**Background**

Owners of cats and small dogs trim claws at home, usually with one hand while the other holds the animal. They fear two things: cutting into the quick, and a tool that crushes the claw instead of cutting it. We need a pet nail clipper for this market, with a way to limit how much claw is taken. We expect to sell 300,000 a year.

**Goals**

- Accept claws up to 5 mm thick end-on. Thin claws, up to 3 mm, must also go in from the side.
- Take off no more than 4 mm at a time, even when the claw is pressed against the limit with 10 N. The user can put the limit out of action without removing it.
- Work in one small adult hand: no more than 85 mm across the open handles, and no more than 15 N at mid-grip to close the empty tool.
- Open by itself after each cut, and lock shut for storage.
- Never pinch the palm: at least 4 mm between the handle ends, however hard they are squeezed.

**Constraints**

- Shut and locked, it fits a pouch of 140 x 50 x 15 mm.
- Mass at most 85 g.
- A squeeze of 100 N anywhere on the grip must not damage it.
- At least 5,000 cuts without regrinding.
- Indoor use, with hair and claw dust, wiped with a damp cloth.
- Factory cost at most 2.50 euros, packed.
- It mates with no other equipment. Processes and suppliers are open.

---

## What the hand and the claw ask

The worst squeeze is 100 N at the far end of the grip, 90 mm from the pivot. With the cut 18.4 mm on the other side, the claw sees 100 × 90 / 18.4 = 490 N and the pivot 590 N. The other demands are about access, reach and pouch size, and they settle the layout.

| Choice | Option | At the brief's limits | Result |
|---|---|---|---|
| Cutting head | Blade sliding across a closed ring | A claw enters end-on only | Fails side entry |
| | Two crossing hooked blades | Open at the tips | Chosen |
| Cut to pivot | 12 mm | Leverage 4.8, but the same eye needs 39° and the handles open to 94 mm | Too wide |
| | 18.8 mm | 25°, 74 mm | Chosen |
| Handle length | Leverage of 4 at mid-grip | Mid-grip moves out 17 mm, so the tool is 144 mm long | Too long |
| | Mid-grip at 57 mm | 57 / 18.4 = 3.1, 127 mm long | Chosen |
| Lock | Lever on the rear handle face | 1.2 mm plate and 2 mm screw head make 16.8 mm | Too thick |
| | Lever in the opposite blade's layer | Adds no thickness | Chosen |

## An eye that opens at the tips

Each blade has a round notch of 3.8 mm radius, centred 12.4° to one side of the centre line. Opening by 25° brings the two notches together as an eye of about 7.5 mm. Locked shut, the edges overlap by 0.5 mm. Each edge is bevelled at 40° on its outer face only, so the flat faces slide on each other.

The rear hook is the shorter one. This leaves 3.5 mm between the open points; with two long hooks it would be 2.6 mm, too little for a 3 mm claw.

## Steel where the hand pushes

Each blade runs on as a bowed tang into its handle's tail. At 7.5 mm wide and 2.3 mm thick, the steel alone sees 100 × (90 − 26) / (2.3 × 7.5² / 6) = about 300 MPa, which hardened 420 stainless carries easily. The plastic gives shape and takes only pressure at the stops, so glass-filled polypropylene will do and a dearer polyamide is not needed.

Steel plates as wide as the handles would add about 16 g: 6.5 × 80 × 2.3 mm more in each half, less the plastic replaced. That takes the estimated 73 g past the limit.

## Opening far enough, closing no further

A compression coil sits between the handle heads, 21.3 mm from the pivot. It has 0.8 mm wire, 10 active coils and a rate of 1.39 N/mm. It works between 21.9 mm (11 N) and 11.7 mm (25 N), and is solid at 9.6 mm. Closing takes 25.4 × 21.5 / 57 = 9.6 N at mid-grip, plus an estimated 1 to 2 N of friction.

The rear blade's heel stops the opening on the left handle's sloping nose. Posts inside the spring stop the closing 3.5° past the locked position. The tails are then still 8 mm apart; without the posts they would meet at about 9°. The worst squeeze puts 100 × 90 / 21.3 = 423 N on an 18 mm² post tip, or 24 MPa.

That squeeze also brings the tails closer. Each tang, about 6 mm wide on average, bends by 100 × 64³ / (3 × 200,000 × 41) = 1.1 mm. At the tails the pivot's play adds 0.15 × 64 / 21.3 = 0.45 mm, and the squash of the posts 24 / 5,000 × 13 × 85 / 21.3 = 0.25 mm. This leaves 8 − 2 × 1.1 − 0.7 = 5.1 mm for the palm at 100 N. Flex and squash grow with the force, so by the same sum about 145 N leaves only 4 mm. Tails that stood 5.2 mm apart as the posts meet would be left with only 2.3 mm.

## Edges that stay together

A claw tries to wedge the blades apart. From the rear, the pivot stack is bolt head, curved washer, two blades, guard and nut. The bolt's 6.35 mm shoulder ends 0.3 mm short of the nut, so the nut sets the end play whatever the scatter of the parts.

The nut is run down until the washer is flat, then turned back 10°, which is 0.02 mm. The washer presses with (0.75 − 0.32) × 30 / 0.45 = 29 N. The play at the edges is 0.02 × 24.3 / 11 = 0.04 mm, with the blades' own bending on top. Thread lock holds a plain standard nut in place, and the pivot can be set again after wear.

## A limit that swings aside

A 0.6 mm guard turns under the nut. Its neck steps up 0.9 mm, which puts the paddle 3.2 mm from the shear plane. Pressed with 10 N at the eye's middle, it gives about 0.4 mm: 10 × 14.8³ / (3 × 190,000 × 0.155). A dimple drops into one recess with the paddle over the eye, and into another with it parked aside.

## A lock in the blades' layer

The lock lever lies on the rear blade, and its notch catches the front blade's heel. The step is hooked, so the return spring holds the lever in. The user squeezes slightly and swings the tab out by 80°.

A disc spring under the pin's head gives roughly 90 N: 130 × 0.15 / 0.25 = 78 N, plus about a fifth because its force curve is bowed. That keeps the lever where it is left. Only steel lies in this clamp, so no plastic creep can slacken it.

## Pieces, materials and processes

At 300,000 a year, hard tooling pays for every piece. Stamped blades suit the cost aim better than forged ones, because flat strip already has the sliding faces and needs only grinding.

| Piece | Material | Process and what it asks |
|---|---|---|
| Two blades | Stainless 420, about 52 HRC | Stamped, bevelled soft, hardened, ground; one thickness, rounded corners. The front's recesses are half-sheared, the rear's pin hole drilled |
| Two handles | PP-GF30 | Moulded round the tangs; 2° draft, slides for the spring pocket and head |
| Two grips, one shape | TPE | Second shot; about 2 mm wall, keyed into slots |
| Guard | Stainless 301, spring temper | Progressive die; gentle bends, dimple clear of them |
| Lock lever | Stainless 304 | Progressive die; drawn and tapped collar |
| Pivot bolt, lock pin | 23MnB4, nickel plated | Cold headed, threads rolled; relief at the shoulder |
| Return spring | Spring steel, nickel plated | Coiled, closed ends |
| Nut; curved washer; disc spring | Plated steel; stainless 301 | Bought: ISO 4032 M5; 11 x 6.6 x 0.3; DIN 2093 B 8 x 4.2 x 0.3 |

## Putting it together

1. Mould the handles round the blades, then the grips over the handles.
2. Push the lock lever into its slot, where a round corner centres the hub. Screw in the pin with its disc spring from the rear.
3. Set the return spring on the right handle's post, oil the faces and slide the front half over sideways.
4. Put the bolt with its washer through from the rear.
5. Add the guard with its dimple in a recess, then the nut with thread lock. Set the play.
6. Try the return, guard and lock. Lock the tool while the thread lock cures.

## Check against the brief

| Target | Verdict |
|---|---|
| 5 mm claw end-on | Met: 7.5 mm eye |
| 3 mm claw from the side | Met: 3.5 mm |
| At most 4 mm cut, under 10 N | To be tested: about 3.6 mm with the push at the eye's middle, close to 4 mm at its far edge; if it goes past, the neck's step must be lower |
| Limit can be put aside | Met: parked 41° round, the paddle clears the eye by about 3 mm |
| 85 mm across open handles | Met: 74 mm |
| 15 N to close empty | Met: under 12 N |
| Opens by itself, locks shut | To be tested |
| 4 mm between handle ends | Open: 8 mm as the posts meet, less about 2.9 mm for the handles' flex, the posts' squash and the pivot's play, leaves 5.1 mm at 100 N, to be tested, but past about 145 N it falls below 4 mm. This needs a stop near the tails, or a top force agreed with the buyer |
| 140 x 50 x 15 mm pouch | Met: 127 x 44 x 13.6 mm |
| 85 g | Estimated 73 g; to be weighed |
| 100 N squeeze | To be tested; stresses as above |
| 5,000 cuts | To be tested; hardened edges and a resettable pivot serve it |
| Hair, claw dust, damp wiping | To be tested: hair and dust in the lock's slot and the spring's pocket, damp mainly on the plated parts |
| 2.50 euros | Not costed: pieces, assembly and packing must be priced before release; stamped blades, polypropylene, one grip mould and a standard nut serve it |

Three other weak spots stay open:

- Leverage is only 3.1 at mid-grip. It reaches 3.6 at the middle rib. The force to cut a 5 mm claw must be measured, to show that a small hand cuts it and doesn't crush it.
- The full stroke is 28.5°, about 50 mm at the handle ends, which is long for a small hand. Opening by less than 25° would not clear the whole eye, so people with small hands must try it first.
- The lock is made for storage. Pulling the locked handles apart may dent the lever's step from about 75 N, an estimate still to be tested. If it proves right, the lever needs harder strip or a broader step.

design.py (build123d, millimetres) builds the pieces and their assembly, and ends with product, the parts list, where each made piece names the folder of its shop programs. Its other words: bodies: what moves as one, the first standing still; joins: how the copies of a body hold; joints: a tree, each at 0 in the pose drawn; after: joints that move first; holds_by: the pair that keeps a setting, or hand, or load; flexible: thin and springy; stops: copies that meet at the end of a range; springs: their two ends; order: each copy with the way it comes from, and how far; show: about six seconds of the product at work; bends: pressed aside as the other moves; yearly: how many are made in a year; spec: the ratings, loads, sizes and flows of such a product.

FILE: design.py
"""Plier-style pet nail clipper, shut and locked.

Both halves are built as the rear half lies: pivot at the origin, shear plane at z = 0, jaw toward -y,
handle on the +x side. The front half is turned over about y.
"""
from functools import cache
from math import cos, radians, sin, tan

from build123d import *


def turned(angle, across, along):
    """A point measured across and along a line through the pivot that leans outward by the angle."""
    a = radians(angle)
    return across * cos(a) + along * sin(a), along * cos(a) - across * sin(a)


HALF_T, DRAFT = 6, 2  # half the handles' thickness, and their draft

# Travel, in degrees
SHUT, OPEN = -3.5, 25  # the posts in the spring meet, with the tails apart; the rear blade's heel meets the left nose
SQUEEZE = -2  # takes the heel off the lock lever's hooked step
UNLOCKED = 80  # the lock lever meets the end of its slot
GUARD_POSE, GUARD_WORK, GUARD_PARK = 3, -13, 28
GUARD_SWING = [-108.5, 102.5]  # the guard meets the handles

# Blades; an outline is a list of corners (x, y, radius)
BLADE_T = 2.3
PIVOT_D, PLAY = 6.5, 0.15  # the play comes off the bolt and the lock pin
NOTCH_R, NOTCH_AT, EDGE_ANGLE = 3.8, (4.05, -18.4), 40
RECESS_DEPTH, DETENT_R = 0.4, 9.8
RECESSES = [(turned(GUARD_PARK, 0, -DETENT_R), 3.5),
            (turned(GUARD_WORK, 0, -DETENT_R), 2.9)]
JAW, JAW_ROOT = [(-4.8, -24.7, 1.2), (0, -25.4, 6)], (4.1, -15.7, 5)
FRONT_HOOK = (3.4, -24.6, 1.2)
REAR_HOOK = (1.8, -25.1, 1)  # shorter, so that a claw can enter between the open tips
THROAT = [(2.1, 10, 2), (1.2, 7.6, 2)]
LOCK_HEEL = [(-6.5, 5.8, 15), (-11.5, 7.1, 0.5)]

# Tang: the handle is moulded round it, and it follows the handle's bow into the closed tail
TANG = [(17.3, 19, 3), (14.6, 28, 10), (14.6, 38, 30), (17.2, 59, 40), (14.2, 83, 30), (13.8, 96, 1.8), (10, 96, 1.8),
        (9.4, 85, 30), (11.8, 59, 40), (5.5, 29, 2), (7.6, 26, 2), (7.6, 16, 2)]
PIN_AT, ANCHOR_D, PIN_HOLE = (12, 17.7), 3, 4  # the front tang's hole fills with plastic; the rear one is opened for the lock pin

# Handles; a row is (y, inner x, outer x, half thickness, inner radius, outer radius)
HANDLE = [
    (8, -2, 15.7, 6, 0.5, 3.5), (21, -2, 19.9, 6, 0.5, 3.5), (23.7, -0.6, 20.7, 6, 0.5, 3.5), (27, 1.5, 19.8, 6, 0.8, 4),
    (30, 3, 18.9, 6, 1.5, 4.5), (36, 5, 18.4, 6, 1.8, 5), (43, 6.6, 19.2, 6, 1.8, 5.5), (52, 7.7, 20.8, 6, 1.8, 5.5),
    (61, 8, 21.4, 6, 1.8, 5.5), (70, 7.4, 20.8, 6, 1.8, 5.5), (79, 6.8, 19.3, 6, 1.8, 5.5), (85, 6.6, 18.2, 6, 2, 5),
    (90, 7.1, 17.2, 5.7, 2.2, 4.5), (95, 7.8, 16.2, 5.2, 2.4, 3.8), (98.5, 9.3, 15.2, 4.5, 2.2, 2.9),
    (100.8, 10.6, 14.1, 3.2, 1.4, 1.6), (101.8, 11.8, 13, 1.2, 0.5, 0.5)]
SPINE = [  # the handle's core inside the grip
    (22, 8, 17.5, 4, 0.5, 2), (35, 8, 16.5, 4, 0.5, 2), (46, 8, 17.8, 4, 0.5, 2.5), (61, 8, 19.4, 4, 0.5, 2.5),
    (77, 8, 17.7, 3.8, 0.5, 2.5), (92, 8, 15.2, 3.5, 0.5, 2.5)]
KEY_SIZE = (7.2, 2.5)  # slots in the spine, at (x, y, angle), left by the pins that hold the tang in the mould
KEYS = [(13.1, 41.5, 82), (14.3, 51, 84), (14.8, 60.5, 90), (13.7, 70, 101), (12.2, 79.5, 90)]
GATE_AT, GATE_D = (20.7, 56.8), 3  # a boss on the spine, under a rib of the grip
HEAD_ANGLE, HEAD_FRONT = 18, 15
NOSE = [(1.2, 13.5), (1.2, 10), (2.35, 10), turned(HEAD_ANGLE, 1.3, HEAD_FRONT)]
NOSE_SLOPE = [(17.5, 6.5), (12, 4.3), (9.5, 1.8)]  # (along the head, z)
HEAD_INSIDE = (2.2, 32)  # the head's inner face runs from the nose toward this point
STOP_HEEL = [(*turned(-OPEN, 0.1, 7.3), 4), (*turned(-OPEN, -5.4, 13.35), 1),  # lies flat on the left nose when open
             (-11.8, 8.2, 1.2)]
SLOT_H, SLOT_END, SLOT_PLAY = 2.5, 20.6, 0.2
MOUTH = (15.2, 12.5)  # the far corner of the notch beside the blade's outer edge

# Grips
SEAM = [(24, 23.6), (19, 24.3), (14, 27.2), (11.4, 30.5), (10.3, 35), (11, 41), (12, 48), (12.7, 58), (12.2, 67),
        (10.8, 73.5), (9.5, 79.5), (10.9, 84.1), (14, 87.6), (18, 89.7), (24, 90.2)]
SEAM_DRAFT = 0.98  # the seam's size at the parting, as a share of its size outside
RIB = [(4.1, 0, 4), (0, 5.7, 1.8), (-4.1, 0, 4), (0, -5.7, 1.8)]  # a rounded diamond, seen from the side
RIB_H, RIB_ROOT, RIB_FIRST, RIB_PITCH, RIBS = 0.6, 15, 48.2, 8.6, 5
PAD_SIZE, PAD_Y = (12.4, 7.2), 36.3

# Return spring
SPRING_D, WIRE, COILS, SPRING_FREE = 7.5, 0.8, 10, 30  # coils and free length
SPRING_Y, POCKET_D = 21.3, 8
POCKET_FLOOR, POST_D = 6.5, 5.2

# Guard: spring temper, so that its dimple presses on the blade
GUARD_T, GUARD_R, GUARD_NECK, GUARD_BLEND, GUARD_REACH = 0.6, 5.8, 8.6, 14, 18
RAMP_START, RAMP_L, RAMP_ANGLE, RAMP_R = 7.8, 4, 13, 2.4
DIMPLE_D, DIMPLE_H = 1, 0.5

# Lock lever: notch, thumb tab, hub, lobe and steps
LOCK_T = 1.2
HUB_R, COLLAR_H = 3.5, 0.8
HUB_IN, HUB_OUT, HUB_END = PIN_AT[0] - HUB_R, PIN_AT[0] + HUB_R, PIN_AT[1] + HUB_R
LOCK = [(11.45, 7, 0.3), (12.3, 2.6, 3.3), (17.9, 1.1, 3.3), (20.1, 5.6, 3.3), (HUB_OUT, 11.4, 5),
        (HUB_OUT, HUB_END, 3.4), (HUB_IN, HUB_END, 3.4), (HUB_IN, 13.3, 1),
        (6, 11.9, 1.2), (6.3, 10.2, 2), (7.7, 8.7, 0.3), (8.5, 8.8, 0.3), (9.8, 6.85, 0.5)]
SLOT = [(7.5, -40, 1), (25, -40, 1), (25, SLOT_END, 1), (18, SLOT_END, 3), (HUB_OUT, HUB_END + SLOT_PLAY, 3),
        (HUB_IN - SLOT_PLAY, HUB_END + SLOT_PLAY, HUB_R), (HUB_IN - SLOT_PLAY, 15, 2), (7.5, 13, 2)]

# A shoulder screw is head (diameter, height, rim), slot (width, depth), shoulder and relief (diameter, length),
# and thread (size, pitch, length)
# Lock pin: screwed tight into the lever, it turns in the tang, and a disc spring draws the lever onto the blade
LOCK_WASHER, LOCK_GAP = (8, 4.2, 0.3), 0.4  # DIN 2093 B: outside, bore, thickness; working height
WELL_D = LOCK_WASHER[0] + 0.4
PIN = {"head": (6.5, 2, 1.2), "slot": (0.8, 0.8), "shoulder": (PIN_HOLE - PLAY, LOCK_GAP + BLADE_T),
       "relief": (1.9, 0.45), "thread": (2.5, 0.45, LOCK_T + COLLAR_H)}

# Pivot: the ISO 4032 nut, M5 x 0.8, sets the blades' end play. It is run down until the spring washer is flat, turned back
# 10 degrees and kept there by thread lock; the bolt's shoulder ends halfway through the guard, clear of the nut
NUT_AF, NUT_H, NUT_POSE = 8, 4.7, 5
PIVOT_WASHER, WASHER_GAP = (11, 6.6, 0.3), 0.32  # outside, bore, thickness; working height
BOLT = {"head": (11, 2.6, 1.2), "slot": (1.2, 1.2), "shoulder": (PIVOT_D - PLAY, PIVOT_WASHER[2] + 2 * BLADE_T + GUARD_T / 2),
        "relief": (3.9, 1), "thread": (5, 0.8, 4.8)}

STANDING, HANGING = (Align.CENTER, Align.CENTER, Align.MIN), (Align.CENTER, Align.CENTER, Align.MAX)


def outline(corners):
    """A face from corners (x, y, radius)."""
    with BuildSketch() as sketch:
        with BuildLine():
            FilletPolyline([c[:2] for c in corners], radius=[c[2] for c in corners], close=True)
        make_face()
    return sketch.sketch


def blade_corners(hook, heel):
    return [*JAW, hook, JAW_ROOT, *TANG, *THROAT, *heel]


def blade(hook, heel, tang_hole):
    """The bevel is on the outer face, so that the edge lies in the shear plane."""
    with BuildPart() as part:
        extrude(outline(blade_corners(hook, heel)), amount=BLADE_T, dir=(0, 0, -1))
        with Locations((*NOTCH_AT, -BLADE_T / 2)):
            Cone(NOTCH_R + BLADE_T / tan(radians(EDGE_ANGLE)), NOTCH_R, BLADE_T, mode=Mode.SUBTRACT)
        Hole(PIVOT_D / 2)
        with Locations(PIN_AT):
            Hole(tang_hole / 2)
    return part.part


def make_front_blade():
    with BuildPart() as part:
        add(blade(FRONT_HOOK, LOCK_HEEL, ANCHOR_D))
        for place, diameter in RECESSES:  # the guard's dimple drops into these
            with Locations((*place, -BLADE_T)):
                Cylinder(diameter / 2, 2 * RECESS_DEPTH, mode=Mode.SUBTRACT)
    return part.part


def make_rear_blade():
    return blade(REAR_HOOK, STOP_HEEL, PIN_HOLE)


def cross_section(y, inner, outer, half, inner_r, outer_r):
    """A rounded section across a handle, drafted both ways from the parting."""
    lean = half * tan(radians(DRAFT))
    points = [(inner, 0), (inner + lean, -half), (outer - lean, -half), (outer, 0), (outer - lean, half), (inner + lean, half)]
    face = Face(Wire.make_polygon([(x, y, z) for x, z in points]))
    for x, radius in ((inner + lean, inner_r), (outer - lean, outer_r)):
        face = face.fillet_2d(radius, [v for v in face.vertices() if abs(v.X - x) + abs(abs(v.Z) - half) < 1e-6])
    return face


def smooth(rows, count):
    """Rows at even steps, on curves that pass through the given rows without overshoot."""
    steps = [Vector(b[0] - a[0], b[2] - a[2], b[3] - a[3]).length for a, b in zip(rows, rows[1:])]
    rates = [[(q - p) / h for p, q in zip(a, b)] for a, b, h in zip(rows, rows[1:], steps)]
    slopes = [rates[0], *([2 * p * q / (p + q) if p * q > 0 else 0 for p, q in zip(a, b)] for a, b in zip(rates, rates[1:])), rates[-1]]
    for i in range(count):
        s, k = i * sum(steps) / (count - 1), 0
        while k < len(steps) - 1 and s > steps[k]:
            s, k = s - steps[k], k + 1
        t, h = s / steps[k], steps[k]
        yield [a + t * t * (3 - 2 * t) * (b - a) + h * t * (1 - t) * (p - t * (p + q))
               for a, b, p, q in zip(rows[k], rows[k + 1], slopes[k], slopes[k + 1])]


def lofted(rows, count):
    return Solid.make_loft([cross_section(*row).outer_wire() for row in smooth(rows, count)])


@cache
def envelope():
    """The outside of handle and grip together."""
    with BuildPart() as part:
        add(lofted(HANDLE, 44))
        with BuildSketch():
            Polygon(*NOSE, turned(HEAD_ANGLE, 20, HEAD_FRONT), (30, 110), (HEAD_INSIDE[0], 110), HEAD_INSIDE)
        extrude(amount=HALF_T + 1, both=True, taper=DRAFT, mode=Mode.INTERSECT)
        with BuildSketch(Plane.YZ.rotated((0, 0, -HEAD_ANGLE))):
            with BuildLine():
                slope = ThreePointArc(NOSE_SLOPE)
                Polyline(slope @ 0, (0, NOSE_SLOPE[0][1]), (0, NOSE_SLOPE[-1][1]), slope @ 1)
            make_face()
            mirror(about=Plane.XZ)
        extrude(amount=20, both=True, mode=Mode.SUBTRACT)
    return part.part


@cache
def grip_room():
    """All that lies outside the seam and round the spine; the grip keys into the spine's slots."""
    with BuildSketch() as seam:
        with BuildLine():
            curve = Spline(SEAM)
            Line(curve @ 0, curve @ 1)
        make_face()
    waist = scale(seam.face(), SEAM_DRAFT, about=(curve @ 0 + curve @ 1) / 2)
    with BuildPart() as room:
        loft([Pos(Z=-HALF_T - 1) * seam.face(), waist, Pos(Z=HALF_T + 1) * seam.face()], ruled=True)
        add(lofted(SPINE, 15), mode=Mode.SUBTRACT)
        with Locations(Plane.ZY.offset(-GATE_AT[0]) * Pos(Y=GATE_AT[1])):
            Cone(GATE_D / 2, GATE_D, GATE_D, align=STANDING, mode=Mode.SUBTRACT)
        with BuildSketch():
            with Locations([Location((x, y), angle) for x, y, angle in KEYS]):
                SlotOverall(*KEY_SIZE)
        extrude(amount=HALF_T - 1, both=True, taper=-1)
    return room.part


@cache
def ribs():
    """Five ribs and the thumb pad, raised from the grip's outer side."""
    with BuildPart() as part:
        with BuildSketch(Plane.YZ.offset(RIB_ROOT)):
            with Locations([(RIB_FIRST + k * RIB_PITCH, 0) for k in range(RIBS)]):
                add(outline(RIB))
            with Locations((PAD_Y, 0)):
                Ellipse(PAD_SIZE[0] / 2, PAD_SIZE[1] / 2)
        extrude(amount=10)
        add(Pos(X=RIB_H) * envelope(), mode=Mode.INTERSECT)
    return part.part


def make_grip():
    with BuildPart() as part:
        add(envelope())
        add(ribs())
        add(grip_room(), mode=Mode.INTERSECT)
        add(make_rear_blade(), mode=Mode.SUBTRACT)
    return part.part


def mouth():
    """The notch that the mould's locator leaves beside the blade's edge, run on toward the jaw."""
    with BuildPart() as part:
        with BuildSketch():
            with Locations(MOUTH):
                Rectangle(3, 55, align=Align.MAX)
        extrude(amount=-BLADE_T)
    return part.part


def lock_slot():
    """Open to the front and the outer side; its round corner centres the lever's hub for the pin."""
    with BuildPart() as part:
        with BuildSketch(Plane.XY.offset(-SLOT_PLAY / 2)):
            add(outline(SLOT))
        extrude(amount=SLOT_H + SLOT_PLAY / 2)
    return part.part


def from_floor(diameter, draft):
    """A round on the spring's axis, from the pocket's floor to the middle of the tool."""
    with BuildPart() as part:
        with Locations(Plane((POCKET_FLOOR, SPRING_Y, 0), x_dir=(0, 1, 0), z_dir=(-1, 0, 0))):
            Cone(diameter / 2, diameter / 2 + POCKET_FLOOR * tan(radians(draft)), POCKET_FLOOR, align=STANDING)
    return part.part


def pocket():
    return from_floor(POCKET_D, DRAFT)


def post():
    """Guides the spring, and lies flat on the other handle's post when the tool is shut"""
    with BuildPart() as part:
        add(from_floor(POST_D, -DRAFT))
        split(bisect_by=Plane.YZ.rotated((0, 0, SHUT / 2)))
    return part.part


def handle(insert):
    with BuildPart() as part:
        add(envelope())
        add([grip_room(), insert, mouth(), pocket()], mode=Mode.SUBTRACT)
        add(post())
    return part.part


def make_left_handle():
    return handle(make_front_blade())


def make_right_handle():
    with BuildPart() as part:
        add(handle(make_rear_blade()))
        add(lock_slot(), mode=Mode.SUBTRACT)
        with Locations((*PIN_AT, -BLADE_T)):  # the pin's hole stays open, and its head lies in a well in the rear face
            Cylinder(PIN_HOLE / 2, BLADE_T, align=STANDING, mode=Mode.SUBTRACT)
            Cone(WELL_D / 2 + 0.1, WELL_D / 2, HALF_T, align=HANGING, mode=Mode.SUBTRACT)
    return part.part


def guard_blank(reach=GUARD_REACH):
    """Ring, neck and paddle, seen from above."""
    with BuildSketch() as sketch:
        with Locations((0, 0), (0, -reach)):
            Circle(GUARD_R)
        with Locations((0, -reach / 2)):
            Rectangle(GUARD_NECK, reach)
        fillet([v for v in sketch.vertices() if abs(abs(v.X) - GUARD_NECK / 2) < 1e-6], GUARD_BLEND)
        Circle(PIVOT_D / 2, mode=Mode.SUBTRACT)
    return sketch.sketch


def make_guard():
    rise = RAMP_L * tan(radians(RAMP_ANGLE))
    middle = GUARD_T / 2
    with BuildPart() as part:
        with BuildSketch(Plane.YZ):
            with BuildLine():
                FilletPolyline((GUARD_R + 1, middle), (-RAMP_START, middle), (-RAMP_START - RAMP_L, middle + rise),
                               (-GUARD_REACH - GUARD_R - 1, middle + rise), radius=RAMP_R + middle)
                offset(amount=middle)
            make_face()
        extrude(amount=GUARD_R + 1, both=True)
        extrude(guard_blank(), amount=5, mode=Mode.INTERSECT)
        with Locations(Pos(0, -DETENT_R, middle + rise / 2) * Rot(X=-RAMP_ANGLE)):
            for face, mode in ((-middle, Mode.ADD), (middle, Mode.SUBTRACT)):
                with Locations((0, 0, face - DIMPLE_H / 2)):
                    Cone(DIMPLE_D / 2, DIMPLE_D / 2 + DIMPLE_H, DIMPLE_H, mode=mode)
    return part.part


def make_lock_lever():
    bore = PIN["thread"][0]
    with BuildPart() as part:
        extrude(outline(LOCK), amount=LOCK_T, dir=(0, 0, 1))
        with Locations((*PIN_AT, LOCK_T)):  # a drawn collar, tapped M2.5
            Cylinder((bore + LOCK_T) / 2, COLLAR_H, align=STANDING)
            Hole(bore / 2)
    return part.part


def shoulder_screw(head, slot, shoulder, relief, thread):
    """The thread has a relief at the shoulder, so that the nut or the lever never runs onto the thread's end."""
    (head_d, head_h, rim), (d, pitch, length) = head, thread
    with BuildPart() as part:
        with BuildSketch(Plane.XZ):
            with BuildLine():
                TangentArc((0, head_h), (head_d / 2, rim), tangent=(1, 0))
                Polyline((head_d / 2, rim), (head_d / 2, 0), (0, 0), (0, head_h))
            make_face()
        revolve(axis=Axis.Z)
        Cylinder(shoulder[0] / 2, shoulder[1], align=HANGING)
        with Locations((0, 0, -shoulder[1])):
            Cylinder(d / 2, length, align=HANGING)
        chamfer(part.edges().sort_by(Axis.Z)[0], pitch / 2)
        add(Pos(Z=-shoulder[1] - relief[1]) * ring(2 * d, *relief), mode=Mode.SUBTRACT)
        with Locations((0, 0, head_h)):
            Box(head_d + 1, slot[0], 2 * slot[1], mode=Mode.SUBTRACT)
    return part.part


def make_pivot_bolt():
    return shoulder_screw(**BOLT)


def make_lock_pin():
    return shoulder_screw(**PIN)


def make_nut():
    with BuildPart() as part:
        with BuildSketch():
            RegularPolygon(NUT_AF / 2, 6, major_radius=False)
        extrude(amount=NUT_H)
        with BuildSketch(Plane.XZ):
            bore, sink, flat = BOLT["thread"][0] / 2, 0.35, NUT_AF / 2 - 0.05
            Polygon((bore, sink), (bore + sink, 0), (flat, 0), (flat + 1, 0.6), (flat + 1, NUT_H - 0.6), (flat, NUT_H),
                    (bore + sink, NUT_H), (bore, NUT_H - sink))
        revolve(axis=Axis.Z, mode=Mode.INTERSECT)
    return part.part


def ring(outside, bore, height):
    with BuildPart() as part:
        with BuildSketch():
            Circle(outside / 2)
            Circle(bore / 2, mode=Mode.SUBTRACT)
        extrude(amount=height)
    return part.part


def make_spring():
    return ring(SPRING_D, SPRING_D - 2 * WIRE, 2 * POCKET_FLOOR)


def make_pivot_washer():
    """A curved spring washer, pressed down to its working height."""
    outside, bore, thickness = PIVOT_WASHER
    with BuildPart() as part:
        with BuildSketch(Plane.XZ):
            with BuildLine():
                ends = 0.51 * outside
                under = ThreePointArc((-ends, 0), (0, WASHER_GAP - thickness), (ends, 0))
                upper = ThreePointArc((-ends, thickness), (0, WASHER_GAP), (ends, thickness))
                Line(under @ 0, upper @ 0)
                Line(under @ 1, upper @ 1)
            make_face()
        extrude(amount=outside, both=True)
        add(ring(outside, bore, 2 * WASHER_GAP), mode=Mode.INTERSECT)
    return part.part


def make_lock_washer():
    """A disc spring, pressed down to its working height."""
    outside, bore, thickness = LOCK_WASHER
    with BuildPart() as part:
        with BuildSketch(Plane.XZ):
            Polygon((outside / 2, 0), (outside / 2, thickness), (bore / 2, LOCK_GAP), (bore / 2, LOCK_GAP - thickness), align=None)
        revolve(axis=Axis.Z)
    return part.part


if __name__ == "__main__":
    rear, over = Pos(Z=HALF_T), Rot(Y=180)
    front, grip = rear * over, make_grip()
    assembly = Compound(children=[
        rear * make_rear_blade(),  # Rear blade-1
        rear * make_right_handle(),  # Right handle-1
        rear * grip,  # Grip-1
        front * make_front_blade(),  # Front blade-1
        front * make_left_handle(),  # Left handle-1
        front * grip,  # Grip-2
        rear * make_lock_lever(),  # Lock lever-1
        rear * Pos(*PIN_AT, -BLADE_T) * over * make_lock_washer(),  # Lock washer-1
        rear * Pos(*PIN_AT, -BLADE_T - LOCK_GAP) * over * make_lock_pin(),  # Lock pin-1
        rear * Pos(-POCKET_FLOOR, SPRING_Y) * Rot(Y=90) * make_spring(),  # Spring-1
        rear * Pos(Z=-BLADE_T - WASHER_GAP) * over * make_pivot_bolt(),  # Pivot bolt-1
        rear * Pos(Z=-BLADE_T - WASHER_GAP) * make_pivot_washer(),  # Pivot washer-1
        rear * Pos(Z=BLADE_T) * Rot(Z=GUARD_POSE) * make_guard(),  # Guard-1
        rear * Pos(Z=BLADE_T + GUARD_T) * Rot(Z=NUT_POSE) * make_nut(),  # Nut-1
    ])


def threads(shoulder, relief, thread, **_):
    d, pitch, length = thread
    return [{"male": True, "d": d, "pitch": pitch, "from": [0, 0, -shoulder[1] - relief[1]], "to": [0, 0, -shoulder[1] - length]}]


UP, DOWN, AHEAD, BEHIND, PIVOT = [0, 0, 1], [0, 0, -1], [0, -1, 0], [0, 1, 0], [0, 0, HALF_T]
product = {
    "name": "Pet nail clipper",
    "yearly": 300000,

    "pieces": {
        "Front blade": {"folder": "front_blade", "material": "stainless steel 420", "finish": "brushed stainless steel"},
        "Rear blade": {"folder": "rear_blade", "material": "stainless steel 420", "finish": "brushed stainless steel"},
        "Left handle": {"folder": "left_handle", "material": "PP-GF30", "finish": "#343438 plastic"},
        "Right handle": {"folder": "right_handle", "material": "PP-GF30", "finish": "#343438 plastic"},
        "Grip": {"folder": "grip", "material": "TPE", "finish": "#f5483f plastic"},
        "Guard": {"folder": "guard", "material": "stainless spring steel 301", "finish": "stainless steel", "flexible": True},
        "Lock lever": {"folder": "lock_lever", "material": "stainless steel 304", "finish": "stainless steel",
                       "threads": [{"male": False, "d": PIN["thread"][0], "pitch": PIN["thread"][1],
                                    "from": [*PIN_AT, 0], "to": [*PIN_AT, LOCK_T + COLLAR_H]}]},
        "Lock pin": {"folder": "lock_pin", "material": "bolt steel 23MnB4", "finish": "nickel", "threads": threads(**PIN)},
        "Pivot bolt": {"folder": "pivot_bolt", "material": "bolt steel 23MnB4", "finish": "nickel", "threads": threads(**BOLT)},
        "Spring": {"folder": "spring", "material": "spring steel", "finish": "nickel"},
        "Nut": {"bought": "ISO4032 M5", "finish": "nickel"},  # medium-strength thread lock, of a grade for plated steel
        "Pivot washer": {"bought": "curved spring washer 6.6 x 11 x 0.3, stainless, free height 0.75, 30 N when flat",
                         "material": "stainless spring steel 301", "finish": "stainless steel", "grams": 0.15, "flexible": True},
        "Lock washer": {"bought": "disc spring DIN 2093 B, 8 x 4.2 x 0.3, stainless, free height 0.55, 130 N when flat",
                        "material": "stainless spring steel 301", "finish": "stainless steel", "grams": 0.1, "flexible": True},
    },
    "bodies": {
        "rear half": ["Rear blade-1", "Right handle-1", "Grip-1", "Lock washer-1", "Pivot bolt-1", "Pivot washer-1", "Nut-1"],
        "front half": ["Front blade-1", "Left handle-1", "Grip-2"],
        "guard": ["Guard-1"],
        "lock": ["Lock lever-1", "Lock pin-1"],
    },
    "joins": [
        ["Right handle-1", "Rear blade-1", "overmould"], ["Left handle-1", "Front blade-1", "overmould"],
        ["Grip-1", "Right handle-1", "overmould"], ["Grip-2", "Left handle-1", "overmould"],
    ],
    "joints": [
        {"name": "jaws", "type": "hinge", "on": "rear half", "moves": "front half", "at": PIVOT, "axis": UP,
         "range": [SHUT, OPEN], "after": {"lock": UNLOCKED}},
        {"name": "lock", "type": "hinge", "on": "rear half", "moves": "lock", "at": [*PIN_AT, HALF_T], "axis": UP,
         "range": [0, UNLOCKED], "after": {"jaws": SQUEEZE}, "holds_by": ["Lock washer-1", "Lock pin-1"]},
        {"name": "guard", "type": "hinge", "on": "front half", "moves": "guard", "at": PIVOT, "axis": UP,
         "range": GUARD_SWING, "holds_by": ["Front blade-1", "Guard-1"]},
    ],
    "stops": [
        {"joint": "jaws", "at": SHUT, "between": ["Left handle-1", "Right handle-1"]},
        {"joint": "jaws", "at": OPEN, "between": ["Left handle-1", "Rear blade-1"]},
        {"joint": "lock", "at": 0, "between": ["Lock lever-1", "Front blade-1"]},
        {"joint": "lock", "at": UNLOCKED, "between": ["Lock lever-1", "Right handle-1"]},
        {"joint": "guard", "at": GUARD_SWING[0], "between": ["Guard-1", "Left handle-1"]},
        {"joint": "guard", "at": GUARD_SWING[1], "between": ["Guard-1", "Right handle-1"]},
    ],
    "bends": [["Guard-1", "Front blade-1"]],  # the dimple rides on the blade until it drops into a recess
    "springs": [{"copy": "Spring-1", "from": ["rear half", [POCKET_FLOOR, SPRING_Y, HALF_T]],
                 "to": ["front half", [-POCKET_FLOOR, SPRING_Y, HALF_T]]}],
    "order": [
        {"put": ["Rear blade-1"]},
        {"put": ["Right handle-1"], "from": BEHIND, "travel": 70},  # not pushed on, but moulded round its tang
        {"put": ["Grip-1"], "from": [1, 0, 0], "travel": 15},  # likewise moulded round its handle
        {"put": ["Lock lever-1"], "from": AHEAD, "travel": 15},
        {"group": "pin", "steps": [{"put": ["Lock pin-1"]}, {"put": ["Lock washer-1"], "from": UP, "travel": 6}]},
        {"put": ["@pin"], "from": DOWN, "travel": 12},
        {"put": ["Spring-1"], "from": [-1, 0, 0], "travel": 10},
        {"group": "front", "steps": [
            {"put": ["Front blade-1"]},
            {"put": ["Left handle-1"], "from": BEHIND, "travel": 70},  # moulded in place
            {"put": ["Grip-2"], "from": [-1, 0, 0], "travel": 15}]},  # moulded in place
        {"put": ["@front"], "from": [-1, 0, 0], "travel": 30},  # it slides over the rear blade, and squeezes the spring along its axis
        {"group": "bolt", "steps": [{"put": ["Pivot bolt-1"]}, {"put": ["Pivot washer-1"], "from": UP, "travel": 12}]},
        {"put": ["@bolt"], "from": DOWN, "travel": 15},
        {"put": ["Guard-1"], "from": UP, "travel": 10},
        {"put": ["Nut-1"], "from": UP, "travel": 10},
    ],
    "spec": {"size": [127, 44, 14], "loads": [{"joint": "jaws", "newtons": 100}]},
    "show": [
        {"move": {"jaws": SQUEEZE}, "seconds": 0.3}, {"move": {"lock": UNLOCKED}, "seconds": 0.7},
        {"move": {"jaws": OPEN, "guard": GUARD_WORK - GUARD_POSE}, "seconds": 0.7}, {"move": {"jaws": SHUT}, "seconds": 0.6},
        {"move": {"jaws": OPEN}, "seconds": 0.6}, {"move": {"guard": GUARD_PARK - GUARD_POSE}, "seconds": 0.6},
        {"move": {"jaws": SHUT}, "seconds": 0.6}, {"move": {"jaws": OPEN}, "seconds": 0.6},
        {"move": {"jaws": SQUEEZE, "guard": 0}, "seconds": 0.7}, {"move": {"lock": 0}, "seconds": 0.6},
        {"move": {"jaws": 0}, "seconds": 0.2},
    ],
}
